**Product**
Drive wheel modules for a round household robot vacuum, sold as a right and left pair.

**Who needs it and why**
- Robot builders need pairs for new machines. Repairers need the same pairs as spares.
- Volume: 200,000 pairs a year, made on our own parts lines with our own tooling. Motors, sensors and connectors may be bought.
- Right and left should share as many parts as possible.

**Performance**
- Robot mass is 4 kg, so each wheel carries 20 N. Thresholds give knocks of three times that.
- At 14.4 V: at least 0.3 m/s while each wheel pulls 4 N on carpet.
- At least 18 N of pull a wheel for about a second at a threshold.
- At least 25 mm of wheel drop below running height.
- Travel and direction reported in steps of 1 mm or finer.
- A hanging wheel must be reported. A broken wire must read the same way.

**Fits the robot**
- Pivot pin: 3 mm h9, 30 mm of it free, 36 mm above the floor. The wheel touches the floor 67 mm behind it.
- The robot's tension spring pulls level and rearward, 43 mm above the pin at running height, with up to 31 N.
- The robot provides the travel stops, and a pocket of 20 × 8 × 15 mm in the wheel arch for drop sensing.
- Main board connector: two rows of seven at 1.25 mm pitch. Four of its wires pass on to a neighbouring sensor.

**Limits**
- Each module, without loose wiring, fits a box of 135 × 80 × 70 mm, with the 70 along the axle.
- Pair, with wiring: at most 400 g.
- Indoors, in dust, hair and carpet fibre.
- Life: 1,000 running hours.

**Cost**
- Works cost of at most €9 a pair, wiring included.

# The design

**What the wheel has to do**

I take a 70 mm tyre, which leaves room for a fender inside the 80 mm limit. Carpet pull is then 4 N × 35 mm = 0.14 N m a wheel, and the threshold needs 18 N × 35 mm = 0.63 N m. At 0.3 m/s the wheel turns at 82 rpm.

The cost aim points to a brushed motor, which needs only an H-bridge. A size 370 motor at 14.4 V runs 7,500 rpm free and stalls at 14.8 mN m. With 80% gear efficiency, the threshold needs a ratio of at least 0.63 / (0.0148 × 0.8) = 53, and carpet speed allows about 77 at most. I choose 64.7.

A worm drive at that ratio and about 50% efficiency would pull 0.0148 × 64.7 × 0.5 / 0.035 = 13.7 N. That is too little, so the gears are spur gears.

**An arm that is also the gearbox**

The pin sits 67 mm from the axle, so something must bridge that distance. A motor and planetary gearbox inside the wheel would still need an arm. I let the gear train form the arm instead, with the motor axis 64 mm from the axle.

The motor could stand on the far side of the gearbox from the wheel. The wheel side takes 36 mm, and the motor with its encoder and cap takes 40 mm, which makes 76 mm against a limit of 70. With both on the same side the module is 60 mm deep.

The arm is ABS. Aluminium die castings with the same walls would weigh 2.6 times as much. Even if the plastic shells were only 30 g a module, that adds 96 g to a pair estimated at 340 g and breaks the 400 g limit.

**Four stages on two levels**

The stages are 14:38, 14:40, 14:43 and 14:38, at modules 0.5, 0.6, 0.7 and 0.8. No wheel exceeds 32 mm across. The wheels alternate between two levels 1.3 mm apart, so neighbours overlap and the gearbox stays 16 mm deep.

The module grows with the torque. At stall the axle carries 0.0148 × 64.7 × 0.8 = 0.77 N m, or 51 N at the last wheel's 15.2 mm pitch radius. Over a 5.2 mm face, with a form factor of about 0.33, the pinion tooth sees 37 MPa. The same tooth counts at module 0.5 would give about 94 MPa, too much for acetal.

The motor pinion is brass, the first and third gears are acetal, and the second and output gears are nylon, so no plastic runs on itself. The compound gears turn on fixed 2.5 mm steel dowels held in housing and lid.

**An overhung wheel on two plain bushes**

The bush centres are 16.9 mm apart and the tyre's middle plane is 9.1 mm outside the nearer one. A 60 N knock puts 60 × 26 / 16.9 = 92 N on that bush, and the stalled gear can add 16 N. Over 6 × 4.7 mm of bore this is 3.8 MPa. At 116 rpm that makes 0.14 MPa m/s, and oil-filled sintered bronze takes about 1.8, so the cost aim rules out ball bearings.

The axle is 420 stainless steel, headed with a collar, hardened and ground. At the nearer bush the knock bends it with 60 × 9.1 = 546 N mm, or 26 MPa at 5.96 mm diameter. Even three times that, for the notch at the collar, is far below the 500 MPa or so that hardened 420 bears in fatigue. The output gear is pressed on a knurl up to the collar. The wheel is pressed on a second knurl up to a shoulder, through a brass insert that keeps the press strain out of the ABS hub.

**Grip, and keeping hair out**

The tyre is TPE of 50 Shore A with two staggered rows of 20 lugs and 60 cored cushion cells. It is stretched 2% on the hub between two flanges, and four ribs drive it.

Hair collects around an axle. A ring on the housing reaches 2 mm into the hub with a radial gap of 0.7 mm. This is a labyrinth, not a tight seal.

**One pivot eye, loaded from beside**

The spring hooks into a 3 mm thick lug on the motor end. At 31 N it balances the whole wheel load: 31 × 43 / 67 = 20 N. Its line lies 24 mm beside the middle of the pivot bush, so it also tries to skew the arm.

The acetal bush is therefore 25.5 mm long. The spring's direct load and skew together give a peak of about 2.7 MPa on the 3 mm pin. A bush of half the length, starting at the same end, would see about 7.6 MPa under a load that never goes away.

The arm swings 25°, which lowers the wheel by 28 mm. A plate on the housing meets the chassis at running height, and the rear fender's step meets it when the arm hangs.

**Counting travel and sensing the drop**

An eight-pole magnet on the motor's rear shaft passes two Hall latches. Each channel gives 8 × 64.65 = 517 edges a wheel turn, or 0.43 mm an edge. At the wheel, the same magnet would give 27 mm.

A subminiature lever switch sits in the chassis pocket, wired normally closed. With its board and raised lever it takes 16.4 × 6.4 × 12.7 mm of the 20 × 8 × 15 mm there. The fender's step opens it in the last 1.6° of drop. A broken wire also reads open.

Eight wires serve the motor and encoder, four go on to the neighbouring sensor and two go to the switch. They fill the 14-way plug. Guides and cloth tape hold the bundle on the arm. A resettable fuse on the encoder board backs up the robot's own stall cut-off.

**Making 200,000 pairs**

At this volume all plastic parts are injection moulded. Tall walls have 0.6° of draft. The housing needs one slide and a core pin that draws back, and the hub needs two slides for its tyre seat. Among the moulded parts, only housing, lid and cap are handed. The left cap also gets a strip of tape, and the two harnesses differ in routing and taping. Everything else is common.

The pinion is hobbed from a turned brass blank, and the insert is turned. Bushes are pressed and sintered, and the dust felt is die cut. Motor, magnet, dowels, screws, switch and connectors are bought.

**Assembly and service**

Pinion, encoder board, magnet and harness plug go on the motor first, while the socket is easy to reach. Bushes and dowels are pressed in, and the motor drops into its tube and is screwed from the gearbox side. The gears and axle follow with synthetic grease, then the lid with four screws.

The closed gearbox is turned over and the wheel pressed on. A pin through a 4 mm hole in the lid backs the axle. The felt and cap follow, and the harness is laid under its guides and taped last.

Changing the harness means opening the gearbox and taking the motor out. I accept that for a module that is replaced whole.

**Check against the brief**

- Carpet speed: met by calculation, 0.35 m/s at 4 N.
- Threshold pull: to be tested. The motor gives 22 N at stall by calculation, but 18 N needs a grip of 0.9 on the 20 N wheel load. At 18 N the motor draws about 0.8 A, and a warm fuse can trip from 0.7 A, so the pull must stay brief. Whether the warm fuse lasts the full second at 0.8 A has to be worked out from its trip curve before release; if not, it needs a higher rating.
- Drop: met, 28 mm.
- Travel steps: met, 0.43 mm with direction.
- Hanging wheel and broken wire: both open the circuit. The switch acts only near full drop, so its position in the chassis is to be tested.
- 20 N load and 60 N knocks: axle and bushes hold by calculation. The housing and pivot are to be tested.
- Pin, spring and connector: they fit. The eye takes 26.6 of the pin's 30 mm with a 3.1 mm bore, the spring's hole lies 43 mm above the pin, and the plug has two rows of seven at 1.25 mm. Creep of the lug and skew of the arm, about 0.3° from the pin's play alone, are to be tested. The spring's lever falls from 43 to about 27 mm as the arm hangs, so it presses less there.
- Box: met, 122 × 72 × 60 mm.
- Mass: 340 g estimated for the pair, to be weighed.
- Shared parts: met, with three handed mouldings and a harness of its own for each side.
- Dust, hair and 1,000 hours: to be tested. The gearbox and hub are not tightly sealed.
- €9 a pair: not costed. Parts, wiring and assembly must be priced before release. The brushed motor, plain bushes, moulded gears and shared parts serve the cost aim.

design.py (build123d, millimetres) builds the pieces and their assembly, and ends with product, the parts list, where each made piece names the folder of its shop programs. Its other words: bodies: what moves as one, the first standing still; joins: how the copies of a body hold; joints: a tree, each at 0 in the pose drawn; couples: gears, screws, belts and cables; cables: drawn only; order: each copy with the way it comes from, and how far; show: about six seconds of the product at work; stands: false if it is held, hung or bolted down; part_of: the larger machine; yearly: how many are made in a year; spec: the ratings, loads, sizes and flows of such a product; drives: what moves each axis. Part 1 of 2:

FILE: design.py
import functools
import math

from build123d import *


# A module's frame: the axle is Z, the motor stands on +Y, z = 0 is the outside of the lid.
# Sizes are those of the right-hand module; the left-hand one is its mirror image.
DRAFT, FULL_DRAFT = 0.6, 1  # on tall walls and slim cores; in the gearbox and the hub
LEAN, FULL_LEAN = (math.tan(math.radians(angle)) for angle in (DRAFT, FULL_DRAFT))
STANDING, HANGING = (Align.CENTER, Align.CENTER, Align.MIN), (Align.CENTER, Align.CENTER, Align.MAX)


def polar(radius, angle, centre=(0, 0)):
    return Vector(centre) + Vector(radius, 0).rotate(Axis.Z, angle)


def bearing(a, b):
    """The direction from a to b, in degrees from +X."""
    return math.degrees(math.atan2((b - a).Y, (b - a).X))


# Axes
AXLE = Vector(0, 0)
MOTOR = Vector(0, 64)
PIVOT_ARM, PIVOT_ANGLE = 25.5, 184
PIVOT = polar(PIVOT_ARM, PIVOT_ANGLE, MOTOR)
DROP = 25  # swing of the arm from running height to hanging, 29 mm at the wheel

# Gear train, 64.7 : 1 in four spur stages on two levels
PINION_TEETH, PINION_SHIFT, PRESSURE_ANGLE = 14, 0.3, 20
MODULES, WHEEL_TEETH = (0.5, 0.6, 0.7, 0.8), (38, 40, 43, 38)
BACKLASH = 0.08  # off each gear's tooth, in modules
SPANS = [module * (PINION_TEETH + teeth) / 2 for module, teeth in zip(MODULES, WHEEL_TEETH)]
FIRST_PIN, THIRD_PIN = polar(SPANS[0], 220, MOTOR), polar(SPANS[3], 97)
PIN_GAP = (THIRD_PIN - FIRST_PIN).length
KNEE = math.degrees(math.acos((SPANS[1] ** 2 + PIN_GAP**2 - SPANS[2] ** 2) / (2 * SPANS[1] * PIN_GAP)))
SECOND_PIN = polar(SPANS[1], bearing(FIRST_PIN, THIRD_PIN) + KNEE, FIRST_PIN)
PINS = [FIRST_PIN, SECOND_PIN, THIRD_PIN]
PIN_D, PIN_LENGTH, PIN_FOOT = 2.5, 16, -0.9  # ISO 2338 dowels, shut in between the floors of their holes
PIN_BOSS_D, BOSS_ROOM_D, LID_BOSS_TOP, DECK_BOSS_END = 4.8, 5.6, 1.8, 12.4  # the gears run between these bosses
GEAR_BORE, GEAR_HUB_D, GEAR_WEB, END_PLAY = 2.7, 5.2, 1.6, 0.2  # the end play is that at each end
GEAR_RIM = 2.7  # under the teeth, in modules: 1.2 tooth depths
GEAR_FOOT, GEAR_HEAD = LID_BOSS_TOP + END_PLAY, DECK_BOSS_END - END_PLAY
LOWER_LEVEL, UPPER_LEVEL = 7.5, 8.8  # the lower wheels end at the one and the upper begin at the other; float and tilt take up to 1 of the gap
FACES = (3, 4.2, 4.8, 5.2)  # face width of each stage's wheel
PINION_ENDS = (2.6, 13.8, 2.3)  # the heights at which the compound gears' pinions end
PINION_FOOT, PINION_LENGTH, PINION_CHAMFER = 8.2, 5, 0.2  # pressed on a flat anvil until the shaft's end meets it

# Gearbox
WALL, SEAM, DECK_UNDER, DECK = 1.6, 3, 14.4, 16  # depths
GEARBOX = [(AXLE, 18.9), (THIRD_PIN, 18), ((33, 48), -22), (MOTOR, 14.2), ((-12, 59), 10), ((-13.4, 47), 10), ((-12.8, 37), 10), ((-30.4, 26), -10), (THIRD_PIN, 18)]
LID_SCREWS = [Vector(-23.4, 54.6), Vector(-1, 78.6), Vector(15.4, 29), Vector(-12, -15.6)]
LOBE_D, LID_PLATE, LIP, LIP_HEIGHT, LID_EDGE = 5.4, 1.5, 0.9, 1.2, 0.6  # lid
# The robot's tension spring hooks into a lug on top of the motor end, and pulls aft, over the fender: its lever is 43 at running height and 27 hanging
SPRING_EYE, SPRING_LUG_D = Vector(19.5, 66.5), 6
SPRING_HOLE_D, SPRING_LUG = 2.2, 3
TIE_EYE, TIE_EYE_D, TIE_HOLE_D = Vector(14.5, 37.9), 5.2, 1.7  # a lashing point for the harness' spare loop
STOP_PLATE = [(10, 30), (26.4, 27), (24.5, 31.2), (19.8, 38), (10, 38)]  # meets the chassis at running height
HAIR_RING_R, HAIR_RING_WALL, HAIR_RING_HEIGHT = 25.8, 1.2, 3  # reaches into the hub
SCREW_D, SCREW_LENGTH, SCREW_HEAD_D, SCREW_HEAD_HEIGHT, SCREW_PITCH = 2, 8, 3.3, 1.3, 0.8
PILOT_D, CLEAR_D, COUNTERBORE_D, LID_SCREW_SEAT = 1.7, 2.2, 3.6, 1.4
LEAD_IN, LOCATING_PLAY = 0.3, 0.15

# Axle and its bushes
AXLE_D, AXLE_FOOT, AXLE_CHAMFER, JOURNAL_D = 6, -2, 0.4, 5.96  # the journal's end is the wheel's shoulder
COLLAR_D, COLLAR = 8.5, 1.5  # the output gear's shoulder, and the thrust face against the housing's bush
# The knurls' crests rise to 6.2 and 4.9; they are drawn plain at their blanks
GEAR_KNURL_D, WHEEL_KNURL_D = 6.04, 4.75
KNURL_TEETH, KNURL_NOTCH = 18, 0.25  # the wheel's knurl runs out through the end's chamfer
BUSH_D, BUSH_LENGTH, BUSH_FLANGE_D, BUSH_FLANGE = 9, 5, 11, 1  # the flanges are shut in behind collar and output gear
SEAT_PLAY, CRUSH_RIBS, CRUSH_RIB_ANGLE, CRUSH = 0.05, 6, 3, 0.09  # the bushes are pressed on narrow ribs only
BUSH_BOSS_D, BUSH_BOSS_TOP, BOSS_RIBS, LID_FOOT, ANVIL_HOLE_D = 13.4, 20.7, 6, -3.7, 4
BUSH_SEAT = BUSH_LENGTH + 0.1
OUTPUT_HUB_D = 9.4
COLLAR_TOP = DECK_UNDER - END_PLAY
OUTPUT_FOOT, OUTPUT_HEAD = LID_PLATE + BUSH_FLANGE + END_PLAY, COLLAR_TOP - COLLAR

# Each gear has three pin gates, sunk beside its running faces so that the pips they leave touch nothing
GATES, GATE_D, GATE_SINK, GATE_PIP = 3, 0.8, 0.6, 0.5
GATE_RADII, GATE_WELLS = (3.15, 3.3, 3.7, 3.8), (0.9, 1.4, 1.4, 2.2)
GATE_ENDS = ((GEAR_FOOT, -1), (PINION_ENDS[1], 1), (GEAR_FOOT, -1), (OUTPUT_HEAD, 1))  # the gated end of each gear, and the way it faces

# Fenders and the ribbed web that carries them
FENDER_R, FENDER_WALL, FENDER_TOP, EDGE_BLEND = 38.2, 1.6, 33, 0.4
NEAR_FENDER, FAR_FENDER = (44.5, 125), (-78.5, -17.5)
FENDER_STEP, FENDER_STEP_TOP = -24.5, 35  # the far fender ends in a step that presses the drop switch and meets the chassis when the arm hangs
WEB_RIB_END, WEB_RIB, WEB_RIBS = 9.5, 1.1, (-63, -48, -33, -18, 3, 24)

# Motor tube, pivot ear and wire guides
TUBE_R, TUBE_BORE_R, TUBE_TOP, MOTOR_SEAT = 15, 13.4, 52, 2.5
SPREAD = (TUBE_TOP - DECK) * LEAN  # by how much the draft widens a full-height wall at the deck
CAP_SCREW_R, CAP_SCREW_ANGLES, COLUMN_D = 16.1, (51, 238), 5
CAP_SCREWS = [polar(CAP_SCREW_R, angle, MOTOR) for angle in CAP_SCREW_ANGLES]
COLUMN_CORE_D, COLUMN_CORE_TOP, CAP_PILOT_DEPTH = 3.3, 42.8, 7.8
EYE_D, EYE_BORE, EYE_TOP = 6.8, 3.8, 52.6
EAR_UNDER, EYE_LIP = 27, 1  # the ear holds the whole length of its bush, since the spring pulls beside it and skews the arm
PIVOT_PIN_D, PIVOT_PLAY = 3, 0.1  # the robot's pivot pin, 3 h9, runs in the white bush
PIVOT_HEAD_D, PIVOT_FOOT = 6, 26  # the bush's head, under the ear, reaches to the tyre's middle plane
PIVOT_SEAT_D, PIVOT_SEAT_TOP, PIVOT_SEAT_PLAY, REAMING = 5.2, EYE_TOP - EYE_LIP, 0.03, 0.1
PIVOT_CRUSH, PIVOT_RIB = 0.1, 0.3  # the bush is pressed on V-shaped ribs only, halfway up its seat
PIVOT_MIDDLE = (PIVOT_FOOT + PIVOT_SEAT_TOP) / 2
EAR = [(PIVOT, 3.1), (polar(21.4, 213.5, MOTOR), -5.9), (polar(14.2, 232, MOTOR), 1), (MOTOR, 9.1)]
EAR_POCKET = [(15.4, 0.8), (21.9, 0.8), (21.9, 2.4), (15.4, 4.1)]  # along the ear from the motor, and across
CREST, CREST_R, CREST_TOP = (-29, 41), 13.7, 53.6  # the piece of the tube that rises beside the cap
GUIDE_ANGLE, GUIDE_WIDTH, GUIDE_REACH, GUIDE_PAD_R = 25, 4.3, 19.8, 15.9
GUIDE_GUSSET = 2.5  # under the guide's root
POST, POST_SIZE, POST_ANGLE, POST_TOP, POST_RIB_TOP = Vector(16.4, 52.2), (3.8, 1.1), 100, 47.5, 46.5
BOX_WIDTH, BOX_WALL, BOX_FRONT = 15.2, 1.25, 40.3  # the box over the encoder board's socket
TONGUE_SLOT_FLOOR, WIRE_NOTCH, WIRE_NOTCH_FLOOR = 47.1, (42.2, 47.8), 31.5  # the board's tongue lies in the slot; the wires drop into the notch from above

# Motor cap
FLANGE_R, FLANGE_TOP, FLANGE_CUT_R, FLANGE_CUT = 15.7, 53.7, 14.4, (157, 229)
DOME_BASE_R, DOME_R, DOME_TOP, DOME_WALL = 12.5, 11.4, 56, 1.1
VENT_D, VENT_PITCH, VENT_ROWS = 1.5, 2.65, 7
TAB_TOP, TAB_CORNER, PIP, PIP_D, DIMPLE_D = 53.2, 1.5, Vector(0, 45.3), 2.2, 4.6
FINGER = [(8.6, 48.2), (13.3, 49.1), (12.8, 55.5), (8.6, 52)]
CAP_EAR_D, CAP_EAR_TOP, CAP_SCREW_SEAT = 5.4, 54.2, 53.1
CAP_EAR_TAIL = [(10.5, 76), (12.2, 73.2), (14.9, 73.9), (12.5, 77.8)]
HOOK, PRONG, HOOK_WIDTH = [(-1.7, 78.8), (1.4, 83), (5.7, 83.4)], [(7.3, 77.6), (6.7, 79.3), (5.4, 80.4)], 1.2
HOOK_DEPTH = 2.5  # how far hook and prong reach down beside the tube
BRIDGE, BRIDGE_LIP = [(-1.9, 78.5), (3.1, 78.5), (2.6, 84), (-2.8, 84)], 1.4  # the left cap has this in place of the hook
SPIGOT_R, SPIGOT_WALL, SPIGOT_DEPTH = 13.25, 1.1, 1.5
BOARD_STOP, BOARD_STOP_SIZE, BOARD_STOP_END = Vector(0, 42.9), (8, 1.1), 48.7  # keeps the board's tongue in its slot
FELT_D, FELT_HOLE_D, FELT = 21, 9, 0.5
TAPE_ANGLE, TAPE_WIDTH, TAPE = 66, 7, 0.25
TAPE_LINE = [(9.9, DOME_TOP), (11.7, DOME_TOP), (13.6, 54.5), (17.6, 54.5), (19, 51.5)]

# Motor of size 370 with its encoder
CAN_D, CAN_LENGTH, CAN_WALL, CAN_BOSS_D, CAN_BOSS = 24.4, 30.8, 0.8, 6.4, 1.8
SHAFT_D, SHAFT_KNURL_D, SHAFT_TOP, PINION_HOLE_D = 2, 2.06, 53.9, 9
MOTOR_SCREW_PITCH, MOTOR_TAB_PITCH, MOTOR_TAB = 17, 18.4, (0.5, 2)
BOARD_UNDER, BOARD, BOARD_D, BOARD_HOLE_D, TAB_HOLE_D = 47.4, 1, 25, 7, 2.2
TONGUE_WIDTH, TONGUE_REACH, SOCKET_REACH = 12, 21.8, 19
MAGNET_D, MAGNET, MAGNET_UNDER, MAGNET_HUB_D, MAGNET_POLES, HALL_R = 16, 3, 50.2, 7.5, 8, 6.3
MAGNET_GRIP, MAGNET_STOP, MAGNET_STOP_D = 0.03, 0.5, 1.2  # the magnet's acetal hub takes the press, and stops on the shaft's end
PITCH, SOCKET_WAYS, SOCKET, SOCKET_OFFSET, SOCKET_HOLE_D, MATED = 1.25, 8, (11.75, 3.2, 4.2), -0.45, 0.5, 5.7  # Molex PicoBlade 53047-0810, its body and key away from the motor
SOCKET_NETS = ["M+", "M+", "VCC", "A", "B", "GND", "M-", "M-"]  # from pin 1, at -X
PLUG_GRIP = 0.04  # the friction lock of its plug

# Wheel, about the tyre's middle plane
WHEEL_MIDDLE, TYRE_D, TYRE_ROOT_D = 26, 70, 66.4
TYRE_WIDTH = 18
LUGS, LUG_TIP, LUG_BASE = 20, 4.8, 7.4
CELLS, CELL_RADII, CELL_WIDTHS = 60, (30.6, 32.4), (1.6, 2.8)
CELL_FLOOR = 1.2
STRETCH = 0.6  # the tyre is stretched 2% on its rim: the bore is drawn as moulded and the tread as fitted
HUB_D, HUB_FLANGE, HUB_CROWN, HUB_CREASE_R, HUB_DISH = 59, 1.4, 1, 14.5, 0.3
RIM_D, HUB_WALL, HUB_BOSS_D, HUB_RIBS, HUB_RIB, HUB_RIB_END = 56.6, 1.8, 12.4, 6, 1.1, 1.5
KEYS, KEY_WIDTH, KEY_HEIGHT = 4, 2, 1  # ribs that drive the tyre
INSERT_D, INSERT_LENGTH, INSERT_GROOVE_D, INSERT_GROOVE, SERRATIONS, SERRATION = 8, 9, 6.8, 2, 24, 0.25
INSERT_BORE, INSERT_CHAMFER, INSERT_RING = 4.7, 0.2, 0.25  # the ring is a fine groove in the hub, round the insert
KNURL_GRIP = SERRATION / 2  # the melt fills the serrations; the hub is drawn down to the insert's blank only
INSERT_TOP = TYRE_WIDTH / 2 + HUB_CROWN - HUB_DISH
AXLE_TOP = WHEEL_MIDDLE + INSERT_TOP
WHEEL_SHOULDER = AXLE_TOP - INSERT_LENGTH
GEAR_KNURL, WHEEL_KNURL = (OUTPUT_FOOT + LEAD_IN, OUTPUT_HEAD - 1), (WHEEL_SHOULDER + 1, AXLE_TOP - AXLE_CHAMFER)  # lengths

# Wheel-drop switch (subminiature, Omron D2F pattern) on its board, and the harness' plugs
SWITCH, SWITCH_STANDOFF, SWITCH_HOLES, SWITCH_HOLE_D, SWITCH_PIN_PITCH, SWITCH_PIN_HOLE_D = (12.8, 5.8, 6.5), 0.4, 6.5, 2, 5.08, 1.2
LEVER, LEVER_ANGLE, LEVER_TRAVEL = (11, 3, 0.25), 20, 14
TRIP = round(LEVER[0] * LEVER_TRAVEL / (polar(FENDER_R, FENDER_STEP) - PIVOT).length, 1)  # the lever is free but for these last degrees of the arm's drop
LEVER_HINGE = Vector(-5.2, 0, BOARD + SWITCH[2] + 0.3)
SWITCH_BOARD, SWITCH_BOARD_SHIFT = (16.4, 6.4), 1.6
SWITCH_WIRES, SWITCH_WIRE_HOLE_D = [Vector(8.4, -1.1), Vector(8.4, 1.1)], 0.8
MAIN_PLUG, MAIN_COLUMNS, MAIN_ROW_PITCH = (5, 10.6, 4.6), 7, 2
SENSOR_PLUG, SENSOR_WAYS = (5.2, 6.4, 3.4), 4
WIRE_D, WRAP_D, LAY = 0.9, 4, 60  # 28 AWG wires, their cloth wrap, the length of one twist


def level(z):
    return Plane.XY.offset(z)


def belt(circles, inset=0):
    """The outline that runs anticlockwise round circles (centre, radius); a negative radius is a hollow."""
    rings = [(Vector(centre), radius - inset) for centre, radius in circles]
    pairs = list(zip(rings, rings[1:] + rings[:1]))
    normals = [bearing(a, b) - math.degrees(math.acos((ra - rb) / (b - a).length)) for (a, ra), (b, rb) in pairs]
    with BuildSketch() as outline:
        with BuildLine():
            for k, ((a, ra), (b, rb)) in enumerate(pairs):
                come, go = normals[k - 1], normals[k]
                turn = (go - come) % 360 if ra > 0 else -((come - go) % 360)
                ThreePointArc(*(polar(ra, come + turn * part, a) for part in (0, 0.5, 1)))
                Line(polar(ra, go, a), polar(rb, go, b))
        make_face()
    return outline.sketch


def sector(inner, outer, angles, centre=(0, 0)):
    """A part of a ring."""
    start, end = angles
    with BuildSketch() as outline:
        with BuildLine():
            ThreePointArc(*(polar(outer, angle, centre) for angle in (start, (start + end) / 2, end)))
            Line(polar(outer, end, centre), polar(inner, end, centre))
            ThreePointArc(*(polar(inner, angle, centre) for angle in (end, (start + end) / 2, start)))
            Line(polar(inner, start, centre), polar(outer, start, centre))
        make_face()
    return outline.sketch


def boss(spots, d, foot, tip, mode=Mode.ADD, lean=LEAN):
    """Drafted round bosses or cored holes: d at the height foot, narrowing toward the height tip."""
    wide, narrow = d / 2, d / 2 - abs(tip - foot) * lean
    with Locations([Pos(0, 0, min(foot, tip)) * Pos(spot) for spot in spots]):
        Cone(*((wide, narrow) if tip > foot else (narrow, wide)), abs(tip - foot), align=STANDING, mode=mode)


def bore(spots, d, mouth, floor, lead_in=0):
    """Straight holes from the height mouth to the height floor, with a chamfer at the mouth."""
    way = 0 if floor > mouth else 180
    with Locations([Pos(0, 0, mouth) * Pos(spot) * Rot(X=way) for spot in spots]):
        Cylinder(d / 2, abs(floor - mouth), align=STANDING, mode=Mode.SUBTRACT)
        if lead_in:
            Cone(d / 2 + lead_in, d / 2, lead_in, align=STANDING, mode=Mode.SUBTRACT)


def bush_seat(mouth, floor):
    """A seat that just clears its bush. Crush ribs take up the scatter of the sizes, so that the boss is hardly strained."""
    bore([AXLE], BUSH_D + SEAT_PLAY, mouth, floor, LEAD_IN)
    for angle in range(0, 360, 360 // CRUSH_RIBS):
        rib = sector((BUSH_D - CRUSH) / 2, BUSH_D / 2 + LEAD_IN, (angle, angle + CRUSH_RIB_ANGLE))
        extrude(level(floor) * rib, abs(floor - mouth) - LEAD_IN, dir=(0, 0, mouth - floor))


def make_guide_blank():
    """The wire guide, drawn down to the deck."""
    with BuildPart() as blank:
        with BuildSketch(level(DECK)):
            with Locations(Pos(MOTOR) * Rot(Z=GUIDE_ANGLE) * Pos(GUIDE_REACH + SPREAD, 0)):
                Rectangle(GUIDE_REACH - CREST_R + SPREAD + 0.1, GUIDE_WIDTH + 2 * SPREAD, align=(Align.MAX, Align.CENTER))
        extrude(amount=CREST_TOP - DECK, taper=DRAFT)
    return blank.part


def make_guide_clearance():
    """The room under the wire guide, which the mould's lower half reaches through."""
    with BuildPart() as room:
        with BuildSketch(Plane(MOTOR, x_dir=polar(1, GUIDE_ANGLE), z_dir=polar(1, GUIDE_ANGLE - 90))):
            Polygon((GUIDE_PAD_R - SPREAD, DECK), (GUIDE_REACH + 2, DECK), (GUIDE_REACH + 2, TUBE_TOP), (GUIDE_REACH, TUBE_TOP), (GUIDE_PAD_R, TUBE_TOP - GUIDE_GUSSET), align=None)
        extrude(amount=GUIDE_WIDTH, both=True)
    return room.part


@functools.cache
def make_right_housing():
    tall = TUBE_TOP - DECK
    rib_depth = DECK_UNDER - WEB_RIB_END
    with BuildPart() as housing:
        # Ribbed web behind the wheel
        with BuildSketch(level(DECK_UNDER)):
            with BuildLine():
                edge = ThreePointArc(*(polar(FENDER_R, angle) for angle in (FAR_FENDER[0], sum(FAR_FENDER) / 2, FAR_FENDER[1])))
                Polyline(edge @ 1, polar(FENDER_R, NEAR_FENDER[0]), LID_SCREWS[2], AXLE, edge @ 0)
            web = make_face()
        extrude(amount=-rib_depth, taper=DRAFT)
        with BuildSketch(level(WEB_RIB_END)):
            add(offset(web, -WEB_RIB, kind=Kind.INTERSECTION, mode=Mode.PRIVATE), mode=Mode.REPLACE)
            for angle in WEB_RIBS:
                with Locations(Rot(Z=angle)):
                    Rectangle(FENDER_R, WEB_RIB, align=(Align.MIN, Align.CENTER), mode=Mode.SUBTRACT)
        extrude(amount=rib_depth, taper=DRAFT, mode=Mode.SUBTRACT)

        # Lug for the suspension spring
        with BuildSketch(level(DECK)):
            add(belt([(SPRING_EYE, SPRING_LUG_D / 2), (polar(-SPRING_LUG_D, GUIDE_ANGLE, SPRING_EYE), SPRING_LUG_D / 2)]))
        extrude(amount=-SPRING_LUG)

        # Gear chamber with its screw lobes and pin bosses
        with BuildSketch(level(DECK_UNDER)):
            add(belt(GEARBOX))
        extrude(amount=SEAM - DECK_UNDER, taper=FULL_DRAFT)
        with BuildSketch(level(SEAM)):
            add(belt(GEARBOX, WALL))
        extrude(amount=DECK_UNDER - SEAM, taper=FULL_DRAFT, mode=Mode.SUBTRACT)
        boss(LID_SCREWS, LOBE_D, DECK_UNDER, SEAM, lean=FULL_LEAN)
        boss(PINS, PIN_BOSS_D, DECK_UNDER, DECK_BOSS_END)

        # Deck
        with BuildSketch(level(DECK_UNDER)):
            add([belt(GEARBOX), web, sector(HAIR_RING_R - 1, FENDER_R, (NEAR_FENDER[0], 100))])
            Circle(HAIR_RING_R + 0.4)
            Polygon(*STOP_PLATE, align=None)
            with Locations(MOTOR):
                Circle(TUBE_R + SPREAD + 0.1)
            with Locations(LID_SCREWS):
                Circle(LOBE_D / 2)
            with Locations(CAP_SCREWS[0]):
                Circle(COLUMN_D / 2 + SPREAD + 0.1)
            with Locations(TIE_EYE):
                Circle(TIE_EYE_D / 2)
            add(belt([(POST, 2.6), (polar(12, bearing(MOTOR, POST), MOTOR), 2.6)]))
        extrude(amount=DECK - DECK_UNDER)

        # Fenders
        for (start, end), top in ((NEAR_FENDER, FENDER_TOP), (FAR_FENDER, FENDER_STEP_TOP)):
            thin = (top - DECK) * LEAN
            foot = sector(FENDER_R - FENDER_WALL, FENDER_R, (start, end))
            head = sector(FENDER_R - FENDER_WALL + thin, FENDER_R - thin, (start + 0.4, end - 0.4))
            loft([level(DECK) * foot, level(top) * head], ruled=True)
        with BuildSketch(level(FENDER_TOP)):
            add(sector(FENDER_R - 2 * FENDER_WALL, FENDER_R + 1, (FAR_FENDER[0], FENDER_STEP)))
        extrude(amount=FENDER_STEP_TOP - FENDER_TOP, mode=Mode.SUBTRACT)
        fillet([edge for edge in housing.edges().filter_by_position(Axis.Z, FENDER_TOP, FENDER_TOP) if edge.length > 2 * FENDER_WALL], EDGE_BLEND)

        # Hair ring, and the axle boss with the ribs that tie it to the ring
        boss([AXLE], 2 * HAIR_RING_R, DECK, DECK + HAIR_RING_HEIGHT)
        boss([AXLE], 2 * (HAIR_RING_R - HAIR_RING_WALL), DECK + HAIR_RING_HEIGHT, DECK, Mode.SUBTRACT)
        with BuildSketch(level(DECK)):
            with PolarLocations(0, BOSS_RIBS):
                Rectangle(HAIR_RING_R - HAIR_RING_WALL / 2, WEB_RIB, align=(Align.MIN, Align.CENTER))
        extrude(amount=HAIR_RING_HEIGHT - LEAD_IN)
        boss([AXLE], BUSH_BOSS_D, DECK, BUSH_BOSS_TOP)

        # Socket box, whose side walls run on to the fender
        with BuildSketch(level(DECK)):
            with Locations((0, BOX_FRONT - SPREAD)):
                Rectangle(BOX_WIDTH + 2 * SPREAD, MOTOR.Y - BOX_FRONT, align=(Align.CENTER, Align.MIN))
        extrude(amount=tall, taper=DRAFT)
        with BuildSketch(level(DECK)):
            with Locations([(side * (BOX_WIDTH - BOX_WALL) / 2, FENDER_R - 1.4) for side in (-1, 1)]):
                Rectangle(BOX_WALL + SPREAD, 5, align=(Align.CENTER, Align.MIN))
        extrude(amount=FENDER_TOP - DECK - 0.5, taper=DRAFT)
        with BuildSketch(level(TUBE_TOP)):
            with Locations((0, BOX_FRONT + BOX_WALL)):
                Rectangle(BOX_WIDTH - 2 * BOX_WALL, MOTOR.Y - BOX_FRONT - BOX_WALL, align=(Align.CENTER, Align.MIN))
        extrude(amount=-tall, taper=DRAFT, mode=Mode.SUBTRACT)

        # Wire guide on its pad, and the wire post with its rib
        add(make_guide_blank() - make_guide_clearance())
        with BuildSketch(level(DECK)):
            with Locations(Pos(POST) * Rot(Z=POST_ANGLE)):
                Rectangle(*(size + 2 * SPREAD for size in POST_SIZE))
        extrude(amount=POST_TOP - DECK, taper=DRAFT)
        with BuildSketch(level(DECK)):
            with Locations(Pos(POST) * Rot(Z=bearing(POST, MOTOR))):
                Rectangle((POST - MOTOR).length - TUBE_BORE_R, WEB_RIB + SPREAD, align=(Align.MIN, Align.CENTER))
        extrude(amount=POST_RIB_TOP - DECK, taper=DRAFT)

        # Motor tube with its screw columns and the pivot ear
        boss([MOTOR], 2 * (TUBE_R + SPREAD), DECK, TUBE_TOP)
        boss(CAP_SCREWS, COLUMN_D + 2 * SPREAD, DECK, TUBE_TOP)
        with BuildSketch(level(EAR_UNDER)):
            add(belt(EAR, -(TUBE_TOP - EAR_UNDER) * LEAN))
        extrude(amount=TUBE_TOP - EAR_UNDER, taper=DRAFT)
        boss([PIVOT], EYE_D + 2 * (EYE_TOP - EAR_UNDER) * LEAN, EAR_UNDER, EYE_TOP)
        fillet(housing.edges().filter_by_position(Axis.Z, EYE_TOP, EYE_TOP), EDGE_BLEND)
        with BuildSketch(level(TUBE_TOP)):
            with Locations(Pos(MOTOR) * Rot(Z=PIVOT_ANGLE)):
                Polygon(*EAR_POCKET, align=None)
                Polygon(*[(along, -across) for along, across in EAR_POCKET[::-1]], align=None)
        extrude(amount=EAR_UNDER + WALL - TUBE_TOP, taper=DRAFT, mode=Mode.SUBTRACT)
        boss([PIVOT], PIVOT_SEAT_D, EAR_UNDER, PIVOT_SEAT_TOP, Mode.SUBTRACT)
        bore([PIVOT], EYE_BORE, EAR_UNDER, EYE_TOP)
        with BuildSketch(level(TUBE_TOP)):
            add(sector(CREST_R, TUBE_R, CREST, MOTOR))
        extrude(amount=CREST_TOP - TUBE_TOP)
        boss([MOTOR], 2 * TUBE_BORE_R, TUBE_TOP, DECK + MOTOR_SEAT, Mode.SUBTRACT, FULL_LEAN)
        bore([MOTOR], CAN_D + LOCATING_PLAY, DECK + MOTOR_SEAT, DECK, LEAD_IN)

        # Ways for the board's tongue and the wires
        with BuildSketch(level(TUBE_TOP)):
            with Locations((0, MOTOR.Y - TUBE_R - 1)):
                Rectangle(BOX_WIDTH - 2 * BOX_WALL, TUBE_R / 2, align=(Align.CENTER, Align.MIN))
        extrude(amount=TONGUE_SLOT_FLOOR - TUBE_TOP, taper=DRAFT, mode=Mode.SUBTRACT)
        with BuildSketch(level(TUBE_TOP)):
            with Locations((BOX_WIDTH / 2, WIRE_NOTCH[0])):
                Rectangle(4 * BOX_WALL, WIRE_NOTCH[1] - WIRE_NOTCH[0], align=(Align.CENTER, Align.MIN))
        extrude(amount=WIRE_NOTCH_FLOOR - TUBE_TOP, taper=DRAFT, mode=Mode.SUBTRACT)

        # Holes
        bore([MOTOR], PINION_HOLE_D, DECK, DECK_UNDER)
        bore([MOTOR + Vector(side * MOTOR_SCREW_PITCH / 2, 0) for side in (-1, 1)], 3.4, DECK, DECK_UNDER)
        bore([TIE_EYE], TIE_HOLE_D, DECK, DECK_UNDER)
        for mouth, floor in ((DECK, DECK - SPRING_LUG), (DECK - SPRING_LUG, DECK)):
            bore([SPRING_EYE], SPRING_HOLE_D, mouth, floor, LEAD_IN)
        bore([AXLE], BUSH_FLANGE_D + 2 * LOCATING_PLAY, DECK_UNDER, DECK_UNDER + BUSH_FLANGE)
        bush_seat(DECK_UNDER + BUSH_FLANGE, DECK_UNDER + BUSH_SEAT)
        bore([AXLE], AXLE_D + 0.6, BUSH_BOSS_TOP, DECK)
        bore(PINS, PIN_D - 0.02, DECK_BOSS_END, PIN_FOOT + PIN_LENGTH, LEAD_IN)
        for spots, mouth, floor in ((LID_SCREWS, SEAM, DECK_UNDER), (CAP_SCREWS, TUBE_TOP, TUBE_TOP - CAP_PILOT_DEPTH)):
            boss(spots, PILOT_D, mouth, floor, Mode.SUBTRACT)
            bore(spots, PILOT_D - 0.1, mouth, mouth + (floor - mouth) / 10, LEAD_IN)
        boss(CAP_SCREWS, COLUMN_CORE_D, DECK_UNDER, COLUMN_CORE_TOP, Mode.SUBTRACT)
    return housing.part


def mirrored(part):
    with BuildPart() as image:
        mirror(part, about=Plane.YZ)
    return image.part


def make_left_housing():
    return mirrored(make_right_housing())


def make_pivot_bush(cored=False):
    """The arm's bearing, pushed into the ear from below up to its head. Its bore is cored small, with draft, and then reamed straight."""
    tip, running = PIVOT_SEAT_TOP - 0.1, PIVOT_PIN_D + PIVOT_PLAY
    crest = (PIVOT_SEAT_D + PIVOT_CRUSH) / 2 - (PIVOT_MIDDLE - EAR_UNDER) * LEAN
    with BuildPart() as bush:
        boss([AXLE], PIVOT_SEAT_D - PIVOT_SEAT_PLAY, EAR_UNDER, tip)
        chamfer(bush.edges().sort_by(Axis.Z)[-1], LEAD_IN)
        # Straight crush ribs grow out of the taper, and keep the bush in the ear until the robot's pin is fitted
        with BuildSketch(level(EAR_UNDER)):
            with PolarLocations(crest - PIVOT_RIB, CRUSH_RIBS, 180 / CRUSH_RIBS):
                RegularPolygon(PIVOT_RIB, 4)
        extrude(amount=PIVOT_MIDDLE - EAR_UNDER)
        boss([AXLE], PIVOT_HEAD_D, EAR_UNDER, PIVOT_FOOT)
        for mouth, way in ((PIVOT_FOOT, 1), (tip, -1)):
            bore([AXLE], running, mouth, mouth + way * LEAD_IN if cored else PIVOT_MIDDLE, LEAD_IN)
            boss([AXLE], running - REAMING, mouth, PIVOT_MIDDLE, Mode.SUBTRACT)
    return bush.part


@functools.cache
def make_right_lid():
    """A shallow tray with a locating lip; the bosses of axle and pins stand out of it."""
    inset = (DECK_UNDER - SEAM) * FULL_LEAN
    with BuildPart() as lid:
        with BuildSketch():
            add(belt(GEARBOX, inset))
        extrude(amount=SEAM)
        fillet(lid.edges().group_by(Axis.Z)[0], LID_EDGE)
        with BuildSketch(level(SEAM)):
            add(belt(GEARBOX, WALL + LOCATING_PLAY))
            with Locations(LID_SCREWS):
                Circle(LOBE_D / 2 + LOCATING_PLAY, mode=Mode.SUBTRACT)
        extrude(amount=LIP_HEIGHT)
        with BuildSketch(level(LID_PLATE)):
            add(belt(GEARBOX, WALL + LOCATING_PLAY + LIP))
        extrude(amount=SEAM + LIP_HEIGHT, mode=Mode.SUBTRACT)
        with BuildSketch():
            with Locations(LID_SCREWS):
                Circle(LOBE_D / 2)
        extrude(amount=SEAM)
        boss([AXLE], BUSH_BOSS_D, 0, LID_FOOT)
        boss(PINS, PIN_BOSS_D + 0.4, 0, PIN_FOOT - 1.1)
        boss(PINS, PIN_BOSS_D, LID_PLATE, LID_BOSS_TOP)
        fillet(lid.edges().filter_by_position(Axis.Z, LID_FOOT, PIN_FOOT), LID_EDGE)
        bush_seat(LID_PLATE, LID_PLATE + BUSH_FLANGE - BUSH_SEAT)
        bore([AXLE], ANVIL_HOLE_D, LID_FOOT, 0, LEAD_IN)
        bore(PINS, PIN_D + 0.05, LID_BOSS_TOP, PIN_FOOT - 0.1, LEAD_IN)
        bore(LID_SCREWS, COUNTERBORE_D, 0, LID_SCREW_SEAT)
        bore(LID_SCREWS, CLEAR_D, 0, SEAM)
    return lid.part


def make_left_lid():
    return mirrored(make_right_lid())


def make_dome_room():
    """The room inside the cap's dome, where the magnet turns."""
    with BuildPart() as room:
        with Locations(Pos(0, 0, TUBE_TOP) * Pos(MOTOR)):
            Cone(SPIGOT_R - SPIGOT_WALL - 0.5, FELT_D / 2 + 0.1, DOME_TOP - DOME_WALL - TUBE_TOP, align=STANDING)
    return room.part


@functools.cache
def make_plain_cap():
    """What both motor caps share: flange, perforated dome, tab over the socket box, wire finger and screw ears."""
    with BuildPart() as cap:
        with BuildSketch(level(TUBE_TOP)):
            with Locations(MOTOR):
                Circle(FLANGE_R)
            add(sector(FLANGE_CUT_R, FLANGE_R + 1, FLANGE_CUT, MOTOR), mode=Mode.SUBTRACT)
            add(sector(CREST_R - 0.15, FLANGE_R + 1, (CREST[0] - 0.6, CREST[1] + 0.6), MOTOR), mode=Mode.SUBTRACT)
        extrude(amount=FLANGE_TOP - TUBE_TOP)
        with BuildSketch(level(TUBE_TOP)) as tab:
            with Locations((0, BOX_FRONT)):
                Rectangle(BOX_WIDTH, TUBE_R, align=(Align.CENTER, Align.MIN))
            fillet(tab.vertices().group_by(Axis.Y)[0], TAB_CORNER)
            Polygon(*FINGER, align=None)
            fillet(tab.vertices().sort_by_distance(FINGER[0])[0], TAB_CORNER)
        extrude(amount=TAB_TOP - TUBE_TOP)
        with Locations(Pos(0, 0, TAB_TOP) * Pos(PIP)):
            Cone(DIMPLE_D / 2 - 0.6, DIMPLE_D / 2, 0.25, align=HANGING, mode=Mode.SUBTRACT)
            Cylinder(PIP_D / 2, 0.5)
            Cylinder(PIP_D / 4, 0.5, align=STANDING, mode=Mode.SUBTRACT)
        with BuildSketch(level(TUBE_TOP)):
            with Locations(CAP_SCREWS):
                Circle(CAP_EAR_D / 2)
            Polygon(*CAP_EAR_TAIL, align=None)
            add(sector(CREST_R - 0.15, TUBE_R + 0.15, (CREST[0], CREST[1] + 0.6), MOTOR), mode=Mode.SUBTRACT)
        extrude(amount=CAP_EAR_TOP - TUBE_TOP)
        with Locations(Pos(0, 0, FLANGE_TOP) * Pos(MOTOR)):
            Cone(DOME_BASE_R, DOME_R, DOME_TOP - FLANGE_TOP, align=STANDING)
        with Locations(Pos(0, 0, TUBE_TOP) * Pos(MOTOR)):
            Cylinder(SPIGOT_R, SPIGOT_DEPTH, align=HANGING)
            Cylinder(SPIGOT_R - SPIGOT_WALL, SPIGOT_DEPTH, align=HANGING, mode=Mode.SUBTRACT)
        chamfer(cap.edges().group_by(Axis.Z)[0].sort_by(SortBy.RADIUS)[-1], LEAD_IN)
        with BuildSketch(level(TUBE_TOP)):
            with Locations(BOARD_STOP):
                Rectangle(*BOARD_STOP_SIZE)
        extrude(amount=BOARD_STOP_END - TUBE_TOP, taper=DRAFT)
        add(make_dome_room(), mode=Mode.SUBTRACT)
        grid = GridLocations(VENT_PITCH, VENT_PITCH, VENT_ROWS, VENT_ROWS).local_locations
        bore([MOTOR + spot.position.rotate(Axis.Z, 45) for spot in grid if spot.position.length < FELT_D / 2], VENT_D, DOME_TOP, FLANGE_TOP)
        bore(CAP_SCREWS, COUNTERBORE_D, CAP_EAR_TOP, CAP_SCREW_SEAT)
        bore(CAP_SCREWS, CLEAR_D, CAP_EAR_TOP, TUBE_TOP)
    return cap.part


def make_right_cap():
    with BuildPart() as cap:
        add(make_plain_cap())
        with BuildSketch(level(TUBE_TOP)) as clips:
            for points in (HOOK, PRONG):
                SlotArc(Edge.make_three_point_arc(*points), HOOK_WIDTH)
        extrude(amount=FLANGE_TOP - TUBE_TOP)
        with BuildSketch(level(TUBE_TOP)):
            add(clips.sketch_local)
            for spot, radius in ((MOTOR, TUBE_R), (CAP_SCREWS[0], COLUMN_D / 2)):
                with Locations(spot):
                    Circle(radius + LEAD_IN, mode=Mode.SUBTRACT)
        extrude(amount=-HOOK_DEPTH)
    return cap.part


def make_bridged_cap():
    """The left cap before it is mirrored."""
    with BuildPart() as cap:
        add(make_plain_cap())
        with BuildSketch(level(TUBE_TOP)):
            Polygon(*BRIDGE, align=None)
        extrude(amount=FLANGE_TOP - TUBE_TOP)
        with BuildSketch(level(TUBE_TOP)):
            Polygon(*BRIDGE, align=None)
            split(bisect_by=Plane.ZX.offset(BRIDGE[2][1] - SPIGOT_WALL))
        extrude(amount=-BRIDGE_LIP)
    return cap.part


def make_left_cap():
    return mirrored(make_bridged_cap())


def make_dust_felt():
    with BuildPart() as felt:
        with BuildSketch():
            Circle(FELT_D / 2)
            Circle(FELT_HOLE_D / 2, mode=Mode.SUBTRACT)
        extrude(amount=FELT)
    return felt.part


def make_cap_tape():
    """A strip of cloth tape over the left cap's edge; its end, which is wound into the harness' wrap, is left off"""
    with BuildPart() as tape:
        with BuildSketch(Plane.XZ):
            Polygon(*TAPE_LINE, *[(r + TAPE / 2, z + TAPE) for r, z in TAPE_LINE[::-1]], align=None)
        extrude(amount=TAPE_WIDTH / 2, both=True)
    return tape.part


def root_radius(module, teeth, shift):
    return module * (teeth / 2 - 1.25 + shift)


def tip_radius(module, teeth, shift):
    return module * (teeth / 2 + 1 + shift)


def gear_outline(module, teeth, shift):
    """Involute teeth with round roots; the first tooth points along +X."""
    pressure = math.radians(PRESSURE_ANGLE)
    base, tip, root = module * teeth / 2 * math.cos(pressure), tip_radius(module, teeth, shift), root_radius(module, teeth, shift)
    at_base = (math.pi / 2 + 2 * shift * math.tan(pressure) - BACKLASH) / teeth + math.tan(pressure) - pressure
    foot = max(base * 1.001, root + 0.35 * module)
    rolls = [math.acos(base / (foot + (tip - foot) * part**1.5)) for part in (0, 0.25, 0.5, 0.75, 1)]
    flank = [(base / math.cos(roll), math.degrees(at_base - math.tan(roll) + roll)) for roll in rolls]
    pitch = 360 / teeth
    with BuildSketch() as outline:
        with BuildLine():
            for angle in (k * pitch for k in range(teeth)):
                rise = Spline(*(polar(r, angle - half) for r, half in flank))
                fall = Spline(*(polar(r, angle + half) for r, half in flank[::-1]))
                ThreePointArc(rise @ 1, polar(tip, angle), fall @ 0)
                ThreePointArc(fall @ 1, polar(root, angle + pitch / 2), polar(foot, angle + pitch - flank[0][1]))
        make_face()
    return outline.sketch


def wheel_outline(stage):
    return gear_outline(MODULES[stage], WHEEL_TEETH[stage], -PINION_SHIFT)


def pinion_outline(stage):
    return gear_outline(MODULES[stage], PINION_TEETH, PINION_SHIFT)


def rim_bore(stage):
    """The diameter to which a wheel is cored out inside its rim."""
    return 2 * (root_radius(MODULES[stage], WHEEL_TEETH[stage], -PINION_SHIFT) - GEAR_RIM * MODULES[stage])


def gate_spots(stage):
    return [polar(GATE_RADII[stage], k * 360 / GATES) for k in range(GATES)]


def sunk_gates(stage):
    """The wells of a gear's gates, each with the longest pip that is allowed."""
    end, way = GATE_ENDS[stage]
    bore(gate_spots(stage), GATE_WELLS[stage], end, end - way * GATE_SINK)
    with Locations([Pos(0, 0, end - way * (GATE_SINK - GATE_PIP / 2)) * Pos(spot) for spot in gate_spots(stage)]):
        Cylinder(GATE_D / 2, GATE_PIP)


def make_pinion():
    with BuildPart() as pinion:
        extrude(pinion_outline(0), PINION_LENGTH)
        bore([AXLE], SHAFT_D, PINION_LENGTH, 0, PINION_CHAMFER)
    return pinion.part


def make_upper_gear(stage):
    """A compound gear with its wheel under the deck and its solid pinion toward the lid."""
    top = UPPER_LEVEL + FACES[stage]
    with BuildPart() as gear:
        with BuildSketch(level(UPPER_LEVEL)):
            add(wheel_outline(stage))
        extrude(amount=FACES[stage])
        boss([AXLE], rim_bore(stage), top, UPPER_LEVEL + GEAR_WEB, Mode.SUBTRACT)
        with BuildSketch(level(UPPER_LEVEL)):
            add(pinion_outline(stage + 1))
        extrude(amount=PINION_ENDS[stage] - UPPER_LEVEL)
        sunk_gates(stage)
        boss([AXLE], GEAR_HUB_D, UPPER_LEVEL, GEAR_HEAD)
        boss([AXLE], GEAR_HUB_D, UPPER_LEVEL, GEAR_FOOT)
        bore([AXLE], GEAR_BORE, GEAR_HEAD, GEAR_FOOT, LEAD_IN)
    return gear.part


def make_first_gear():
    return make_upper_gear(0)


def make_third_gear():
    return make_upper_gear(2)


def make_second_gear():
    """A compound gear with its wheel toward the lid and its pinion under the deck."""
    under, top = LOWER_LEVEL - FACES[1], PINION_ENDS[1]
    with BuildPart() as gear:
        with BuildSketch(level(under)):
            add(wheel_outline(1))
        extrude(amount=FACES[1])
        boss([AXLE], rim_bore(1), under, LOWER_LEVEL - GEAR_WEB, Mode.SUBTRACT)
        with BuildSketch(level(LOWER_LEVEL)):
            add(pinion_outline(2))
        extrude(amount=top - LOWER_LEVEL)
        sunk_gates(1)
        boss([AXLE], GEAR_HUB_D, LOWER_LEVEL, GEAR_FOOT)
        bore([AXLE], BOSS_ROOM_D, top, GEAR_HEAD)
        bore([AXLE], GEAR_BORE, GEAR_HEAD, GEAR_FOOT, LEAD_IN)
    return gear.part


def make_output_gear():
    """Pressed over the axle's knurl up to its collar; the hub's other end runs on the lid's bush."""
    under = LOWER_LEVEL - FACES[3]
    with BuildPart() as gear:
        with BuildSketch(level(under)):
            add(wheel_outline(3))
        extrude(amount=FACES[3])
        boss([AXLE], rim_bore(3), under, LOWER_LEVEL - GEAR_WEB, Mode.SUBTRACT)
        with BuildSketch(level(LOWER_LEVEL)):
            with PolarLocations(0, HUB_RIBS):
                Rectangle(rim_bore(3) / 2 + 0.5, HUB_RIB, align=(Align.MIN, Align.CENTER))
        extrude(amount=-GEAR_WEB - 2.5)
        boss([AXLE], OUTPUT_HUB_D, LOWER_LEVEL, OUTPUT_HEAD)
        boss([AXLE], OUTPUT_HUB_D, LOWER_LEVEL, OUTPUT_FOOT)
        sunk_gates(3)
        bore([AXLE], AXLE_D, OUTPUT_HEAD, OUTPUT_FOOT, LEAD_IN)
    return gear.part


def make_axle():
    """From its foot: journal, the output gear's knurl, collar, journal, and behind a shoulder the wheel's knurl."""
    journal, gear, collar, wheel = JOURNAL_D / 2, GEAR_KNURL_D / 2, COLLAR_D / 2, WHEEL_KNURL_D / 2
    with BuildPart() as axle:
        with BuildSketch(Plane.XZ):
            Polygon((0, AXLE_FOOT), (journal - AXLE_CHAMFER, AXLE_FOOT), (journal, AXLE_FOOT + AXLE_CHAMFER), (journal, OUTPUT_FOOT), (gear, GEAR_KNURL[0]),
                    (gear, OUTPUT_HEAD), (collar, OUTPUT_HEAD), (collar, COLLAR_TOP), (journal, COLLAR_TOP),
                    (journal, WHEEL_SHOULDER), (wheel, WHEEL_SHOULDER), (wheel, WHEEL_KNURL[1]), (wheel - AXLE_CHAMFER, AXLE_TOP), (0, AXLE_TOP), align=None)
        revolve(axis=Axis.Z)
        with BuildSketch(level(AXLE_TOP)):
            with PolarLocations(wheel, KNURL_TEETH):
                Rectangle(KNURL_NOTCH, KNURL_NOTCH, rotation=45)
        extrude(amount=-2 * AXLE_CHAMFER, mode=Mode.SUBTRACT)
    return axle.part


def make_bush():
    """A flanged bush, flange down, filled with a synthetic (PAO) oil that ABS bears."""
    with BuildPart() as bush:
        Cylinder(BUSH_D / 2, BUSH_LENGTH, align=STANDING)
        chamfer(bush.edges().sort_by(Axis.Z)[-1], LEAD_IN)
        Cylinder(BUSH_FLANGE_D / 2, BUSH_FLANGE, align=STANDING)
        bore([AXLE], AXLE_D, 0, BUSH_LENGTH, LEAD_IN)
    return bush.part


def make_gear_pin():
    with BuildPart() as pin:
        Cylinder(PIN_D / 2, PIN_LENGTH, align=STANDING)
        chamfer(pin.edges().filter_by(GeomType.CIRCLE), 0.25)
    return pin.part


def make_insert_body(depth=SERRATION):
    """The insert's outside, in the wheel's frame: two serrated bands with a groove between them."""
    foot = INSERT_TOP - INSERT_LENGTH
    with BuildPart() as body:
        with BuildSketch(level(foot)):
            Polygon(*(polar(INSERT_D / 2 - depth * (k % 2), k * 180 / SERRATIONS) for k in range(2 * SERRATIONS)), align=None)
        extrude(amount=INSERT_LENGTH)
        with BuildSketch(level(foot + (INSERT_LENGTH - INSERT_GROOVE) / 2)):
            Circle(INSERT_D)
            Circle(INSERT_GROOVE_D / 2, mode=Mode.SUBTRACT)
        extrude(amount=INSERT_GROOVE, mode=Mode.SUBTRACT)
    return body.part


def make_insert():
    with BuildPart() as insert:
        add(make_insert_body())
        bore([AXLE], INSERT_BORE, INSERT_TOP - INSERT_LENGTH, INSERT_TOP, LEAD_IN)
        bore([AXLE], INSERT_BORE, INSERT_TOP, INSERT_TOP - INSERT_LENGTH, INSERT_CHAMFER)
    return insert.part


def rim(radius, mode=Mode.ADD):
    """The hub's rim with the ribs that drive the tyre."""
    width = TYRE_WIDTH - 2 * HUB_FLANGE
    Cylinder(radius, width, mode=mode)
    with PolarLocations(RIM_D / 2 + KEY_HEIGHT, KEYS):
        Box(HUB_WALL, KEY_WIDTH, width, align=(Align.MAX, Align.CENTER, Align.CENTER), mode=mode)


def make_hub():
    side = TYRE_WIDTH / 2
    shoulder, crown, foot = side - HUB_FLANGE, side + HUB_CROWN, INSERT_TOP - INSERT_LENGTH
    inside = RIM_D / 2 - HUB_WALL
    with BuildPart() as hub:
        rim(RIM_D / 2)
        # A second flange keeps the tyre from walking toward the housing
        with Locations((0, 0, -side)):
            Cylinder(HUB_D / 2, HUB_FLANGE, align=STANDING)
        chamfer(hub.edges().sort_by(Axis.Z)[0], LEAD_IN)
        boss([AXLE], 2 * inside, -side, shoulder, Mode.SUBTRACT, FULL_LEAN)
        with BuildSketch(Plane.XZ):
            Polygon((0, INSERT_TOP), (0, INSERT_TOP - HUB_WALL), (HUB_CREASE_R, crown - HUB_WALL), (inside + 0.3, shoulder - 0.3), (inside + 0.3, shoulder),
                    (HUB_D / 2, shoulder), (HUB_D / 2, side), (HUB_CREASE_R, crown), (INSERT_D / 2 + 0.5, INSERT_TOP), align=None)
        revolve(axis=Axis.Z)
        fillet(hub.edges().filter_by(GeomType.CIRCLE).filter_by_position(Axis.Z, side, side), 0.3)
        # Ribs and centre boss
        with BuildSketch(level(side - 0.3)):
            with PolarLocations(HUB_BOSS_D / 2 - 1, HUB_RIBS, 15):
                Rectangle(inside - HUB_BOSS_D / 2 + 1.6, HUB_RIB, align=(Align.MIN, Align.CENTER))
        extrude(amount=HUB_RIB_END - side + 0.3, taper=DRAFT)
        boss([AXLE], HUB_BOSS_D, side, foot)
        add(make_insert_body(KNURL_GRIP), mode=Mode.SUBTRACT)
        with BuildSketch(Plane.XZ):
            with Locations((INSERT_D / 2 + INSERT_RING, INSERT_TOP)):
                Rectangle(INSERT_RING, INSERT_RING, rotation=45)
        revolve(axis=Axis.Z, mode=Mode.SUBTRACT)
    return hub.part


def make_tyre():
    side, root, tip = TYRE_WIDTH / 2, TYRE_ROOT_D / 2, TYRE_D / 2
    with BuildPart() as tyre:
        # Two rows of lugs, half a pitch apart
        for way, start in ((1, 0), (-1, 180 / LUGS)):
            with BuildSketch():
                Circle(root + side * LEAN)
                with PolarLocations(0, LUGS, start):
                    Polygon((root - 0.4, -LUG_BASE / 2), (tip + 0.2, -LUG_TIP / 2), (tip + 0.2, LUG_TIP / 2), (root - 0.4, LUG_BASE / 2), align=None)
                Circle(tip + side * LEAN, mode=Mode.INTERSECT)
            extrude(amount=way * side, taper=DRAFT)
        # Cushion cells, cored from both sides
        (inner, outer), (short, long) = CELL_RADII, CELL_WIDTHS
        for way in (1, -1):
            with BuildSketch(level(way * side)):
                with PolarLocations(0, CELLS):
                    Polygon((inner, -short / 2), (outer, -long / 2), (outer, long / 2), (inner, short / 2), align=None)
            extrude(amount=way * (CELL_FLOOR / 2 - side), taper=DRAFT, mode=Mode.SUBTRACT)
        rim(RIM_D / 2 - STRETCH, Mode.SUBTRACT)
        for way in (1, -1):
            bore([AXLE], HUB_D + 0.2, way * side, way * (side - HUB_FLANGE))
    return tyre.part

def make_screw():
    """A thread-forming pan head screw with a cross recess."""
    with BuildPart() as screw:
        Cylinder(SCREW_HEAD_D / 2, SCREW_HEAD_HEIGHT, align=STANDING)
        fillet(screw.edges().sort_by(Axis.Z)[-1], 0.6)
        Cylinder(SCREW_D / 2, SCREW_LENGTH, align=HANGING)
        chamfer(screw.edges().sort_by(Axis.Z)[0], 0.4)
        for angle in (0, 90):
            with BuildSketch(Plane.XZ.rotated((0, 0, angle))):
                Polygon((-0.4, 0.2), (0.4, 0.2), (1.1, SCREW_HEAD_HEIGHT), (-1.1, SCREW_HEAD_HEIGHT), align=None)
            extrude(amount=0.28, both=True, mode=Mode.SUBTRACT)
    return screw.part


def make_motor_screw():
    """ISO 7380-2 M3 x 4. Its flange keeps the deck under 9 MPa at 0.15 N m, and a dry nylon patch locks it."""
    with BuildPart() as screw:
        with BuildSketch(Plane.XZ):
            with BuildLine():
                Polyline((1.4, 1.65), (0, 1.65), (0, -4), (1.2, -4), (1.5, -3.7), (1.5, 0), (3.45, 0), (3.45, 0.7), (2.6, 0.7))
                RadiusArc((2.6, 0.7), (1.4, 1.65), -3)
            make_face()
        revolve(axis=Axis.Z)
        with BuildSketch(level(1.65)):
            RegularPolygon(1, 6, major_radius=False)
        extrude(amount=-1.1, mode=Mode.SUBTRACT)
    return screw.part


def make_motor():
    """Can, field magnets, end cap and terminal tabs; the mounting face is z = 0."""
    board = BOARD_UNDER - DECK
    with BuildPart() as motor:
        Cylinder(CAN_D / 2, CAN_LENGTH, align=STANDING)
        fillet(motor.edges().sort_by(Axis.Z)[0], 0.8)
        with Locations((0, 0, -CAN_BOSS + 0.2)):
            Cylinder(CAN_BOSS_D / 2, CAN_LENGTH + 2 * CAN_BOSS - 0.2, align=STANDING)
        bore([AXLE], CAN_D - 2 * CAN_WALL, 2 * CAN_WALL, CAN_LENGTH - 2)
        with BuildSketch(level(5)):
            add([sector(8.4, CAN_D / 2 - CAN_WALL, (start, start + 130)) for start in (25, 205)])
        extrude(amount=17)
        with BuildSketch(level(CAN_LENGTH)):
            with GridLocations(MOTOR_TAB_PITCH, 0, 2, 1):
                Rectangle(2.6, 4)
        extrude(amount=board - CAN_LENGTH)
        with BuildSketch(level(board)):
            with GridLocations(MOTOR_TAB_PITCH, 0, 2, 1):
                Rectangle(*MOTOR_TAB)
        extrude(amount=BOARD + 1.2)
        bore([AXLE], SHAFT_D + 0.04, -CAN_BOSS, CAN_LENGTH + CAN_BOSS)
        bore([(side * MOTOR_SCREW_PITCH / 2, 0) for side in (-1, 1)], 3, 0, 2 * CAN_WALL)
    return motor.part


def make_motor_rotor():
    """Shaft with a knurled end, three-slot armature and commutator."""
    with BuildPart() as rotor:
        with Locations((0, 0, PINION_FOOT - DECK)):
            Cylinder(SHAFT_D / 2, SHAFT_TOP - PINION_FOOT, align=STANDING)
        chamfer(rotor.edges().filter_by(GeomType.CIRCLE), 0.2)
        with Locations((0, 0, PINION_FOOT + LEAD_IN - DECK)):
            Cylinder(SHAFT_KNURL_D / 2, PINION_LENGTH - LEAD_IN, align=STANDING)
        with BuildSketch(level(5.5)):
            Circle(8)
            with PolarLocations(8, 3):
                Rectangle(5, 1.8, mode=Mode.SUBTRACT)
        extrude(amount=16)
        with Locations((0, 0, 2 * CAN_WALL + 0.1)):
            Cylinder(2.4, CAN_LENGTH - 2 * CAN_WALL - 2.2, align=STANDING)
    return rotor.part


def make_magnet():
    """A bonded ferrite ring, moulded on its hub by its maker."""
    with BuildPart() as magnet:
        Cylinder(MAGNET_D / 2, MAGNET, align=STANDING)
        bore([AXLE], MAGNET_HUB_D, 0, MAGNET)
    return magnet.part


def make_magnet_hub():
    depth = SHAFT_TOP - MAGNET_UNDER
    with BuildPart() as hub:
        Cylinder(MAGNET_HUB_D / 2, depth + MAGNET_STOP, align=STANDING)
        bore([AXLE], SHAFT_D - MAGNET_GRIP, 0, depth, LEAD_IN)
        bore([AXLE], MAGNET_STOP_D, depth, depth + MAGNET_STOP)
    return hub.part


def socket_pins(y=0):
    return [Vector((k - (SOCKET_WAYS - 1) / 2) * PITCH, y) for k in range(SOCKET_WAYS)]


def make_encoder_board():
    """Round, with a tongue for the socket; it is soldered to the motor's tabs."""
    with BuildPart() as board:
        with BuildSketch() as outline:
            Circle(BOARD_D / 2)
            Rectangle(TONGUE_WIDTH, TONGUE_REACH, align=(Align.CENTER, Align.MAX))
            fillet(outline.vertices().filter_by_position(Axis.Y, -TONGUE_REACH, -1), 1)
            Circle(BOARD_HOLE_D / 2, mode=Mode.SUBTRACT)
            with GridLocations(MOTOR_TAB_PITCH, 0, 2, 1):
                Circle(TAB_HOLE_D / 2, mode=Mode.SUBTRACT)
            with Locations(socket_pins(-SOCKET_REACH)):
                Circle(SOCKET_HOLE_D / 2, mode=Mode.SUBTRACT)
        extrude(amount=BOARD)
    return board.part


def make_board_socket():
    """An eight-way header that hangs under the board, with a key slot."""
    length, width, height = SOCKET
    with BuildPart() as socket:
        with Locations((0, SOCKET_OFFSET)):
            Box(length, width, height, align=HANGING)
        with Locations((0, SOCKET_OFFSET, -1.2)):
            Box(length - 1.2, width - 1, height, align=HANGING, mode=Mode.SUBTRACT)
        chamfer(socket.faces().sort_by(Axis.Z)[0].inner_wires()[0].edges(), LEAD_IN)
        with Locations((0, SOCKET_OFFSET - width / 2, -2)):
            Box(3, 1.2, height, align=HANGING, mode=Mode.SUBTRACT)
        with BuildSketch():
            with Locations(socket_pins()):
                Circle(0.2)
        extrude(amount=2.2)
    return socket.part


def make_board_plug():
    """The crimp housing in the board's socket, in the socket's frame."""
    length, width, height = SOCKET
    with BuildPart() as plug:
        with Locations((0, SOCKET_OFFSET, -1.2)):
            Box(length - 1.2, width - 1 + PLUG_GRIP, height - 1.2, align=HANGING)
        chamfer(plug.edges().group_by(Axis.Z)[-1], LEAD_IN)
        with Locations((0, SOCKET_OFFSET, -height)):
            Box(length, width, MATED - height, align=HANGING)
        with Locations((0, SOCKET_OFFSET - width / 2 + 0.5, -2.2)):
            Box(2.8, 1, height - 2.2, align=HANGING)
        bore(socket_pins(SOCKET_OFFSET), WIRE_D + 0.1, -MATED, -height)
    return plug.part


def main_plug_ways():
    """Where the wires enter the main plug: the lower row, then the upper."""
    return [Vector(0, (k - (MAIN_COLUMNS - 1) / 2) * PITCH, (MAIN_PLUG[2] + row * MAIN_ROW_PITCH) / 2) for row in (-1, 1) for k in range(MAIN_COLUMNS)]


def sensor_plug_ways():
    return [Vector(0, (k - (SENSOR_WAYS - 1) / 2) * PITCH, SENSOR_PLUG[2] / 2) for k in range(SENSOR_WAYS)]


def make_plug(size, ways):
    """A keyed crimp housing lying on its side: the wires enter at x = 0 and it mates toward +X."""
    length, width, height = size
    with BuildPart() as plug:
        Box(length, width, height, align=(Align.MIN, Align.CENTER, Align.MIN))
        chamfer(plug.edges().group_by(Axis.X)[-1], LEAD_IN)
        Box(1.2, width + 1.2, height, align=(Align.MIN, Align.CENTER, Align.MIN))
        with Locations([(0, side * (width / 2 - 1), height) for side in (-1, 1)]):
            Box(length - 0.6, 0.8, 0.5, align=(Align.MIN, Align.CENTER, Align.MIN))
        with Locations([Pos(way) * Rot(Y=90) for way in ways]):
            Cylinder(WIRE_D / 2 + 0.05, 1.5, align=STANDING, mode=Mode.SUBTRACT)
        with Locations([way + Vector(length, 0) for way in ways]):
            Box(3, 0.6, 0.6, mode=Mode.SUBTRACT)
        with Locations([(length / 2 + 0.3, way.Y, height) for way in ways if abs(way.Y) < width / 2 - 1.2]):
            Box(1.8, 0.6, 0.8, mode=Mode.SUBTRACT)
    return plug.part


def make_main_plug():
    return make_plug(MAIN_PLUG, main_plug_ways())


def make_sensor_plug():
    return make_plug(SENSOR_PLUG, sensor_plug_ways())


def make_switch_board():
    with BuildPart() as board:
        with BuildSketch():
            with Locations((SWITCH_BOARD_SHIFT, 0)):
                Rectangle(*SWITCH_BOARD)
            with GridLocations(SWITCH_PIN_PITCH, 0, 3, 1):
                Circle(SWITCH_PIN_HOLE_D / 2, mode=Mode.SUBTRACT)
            with Locations(SWITCH_WIRES):
                Circle(SWITCH_WIRE_HOLE_D / 2, mode=Mode.SUBTRACT)
        extrude(amount=BOARD)
    return board.part


def make_switch():
    """The microswitch's body on three feet, with its pins, in the frame of its board."""
    length, width, height = SWITCH
    with BuildPart() as switch:
        with Locations((0, 0, BOARD + SWITCH_STANDOFF)):
            Box(length, width, height - SWITCH_STANDOFF, align=STANDING)
        fillet(switch.edges().filter_by(Axis.Y), 0.3)
        with Locations((0, 0, BOARD)), GridLocations(SWITCH_PIN_PITCH, 0, 3, 1):
            Box(1.8, width, SWITCH_STANDOFF, align=STANDING)
            Box(0.9, 0.4, BOARD + 1, align=HANGING)
        with BuildSketch(Plane.XZ):
            with Locations((0, BOARD + 1.9)), GridLocations(SWITCH_HOLES, 0, 2, 1):
                Circle(SWITCH_HOLE_D / 2)
        extrude(amount=width, both=True, mode=Mode.SUBTRACT)
        with Locations([(0, side * width / 2, BOARD + 2.2) for side in (-1, 1)]):
            Box(1.6, 0.8, 1.2, mode=Mode.SUBTRACT)
        with Locations([(LEVER_HINGE.X, side * (LEVER[1] / 2 + 0.55), BOARD + height) for side in (-1, 1)]):
            Box(1.4, 1, 0.8, align=STANDING)
    return switch.part
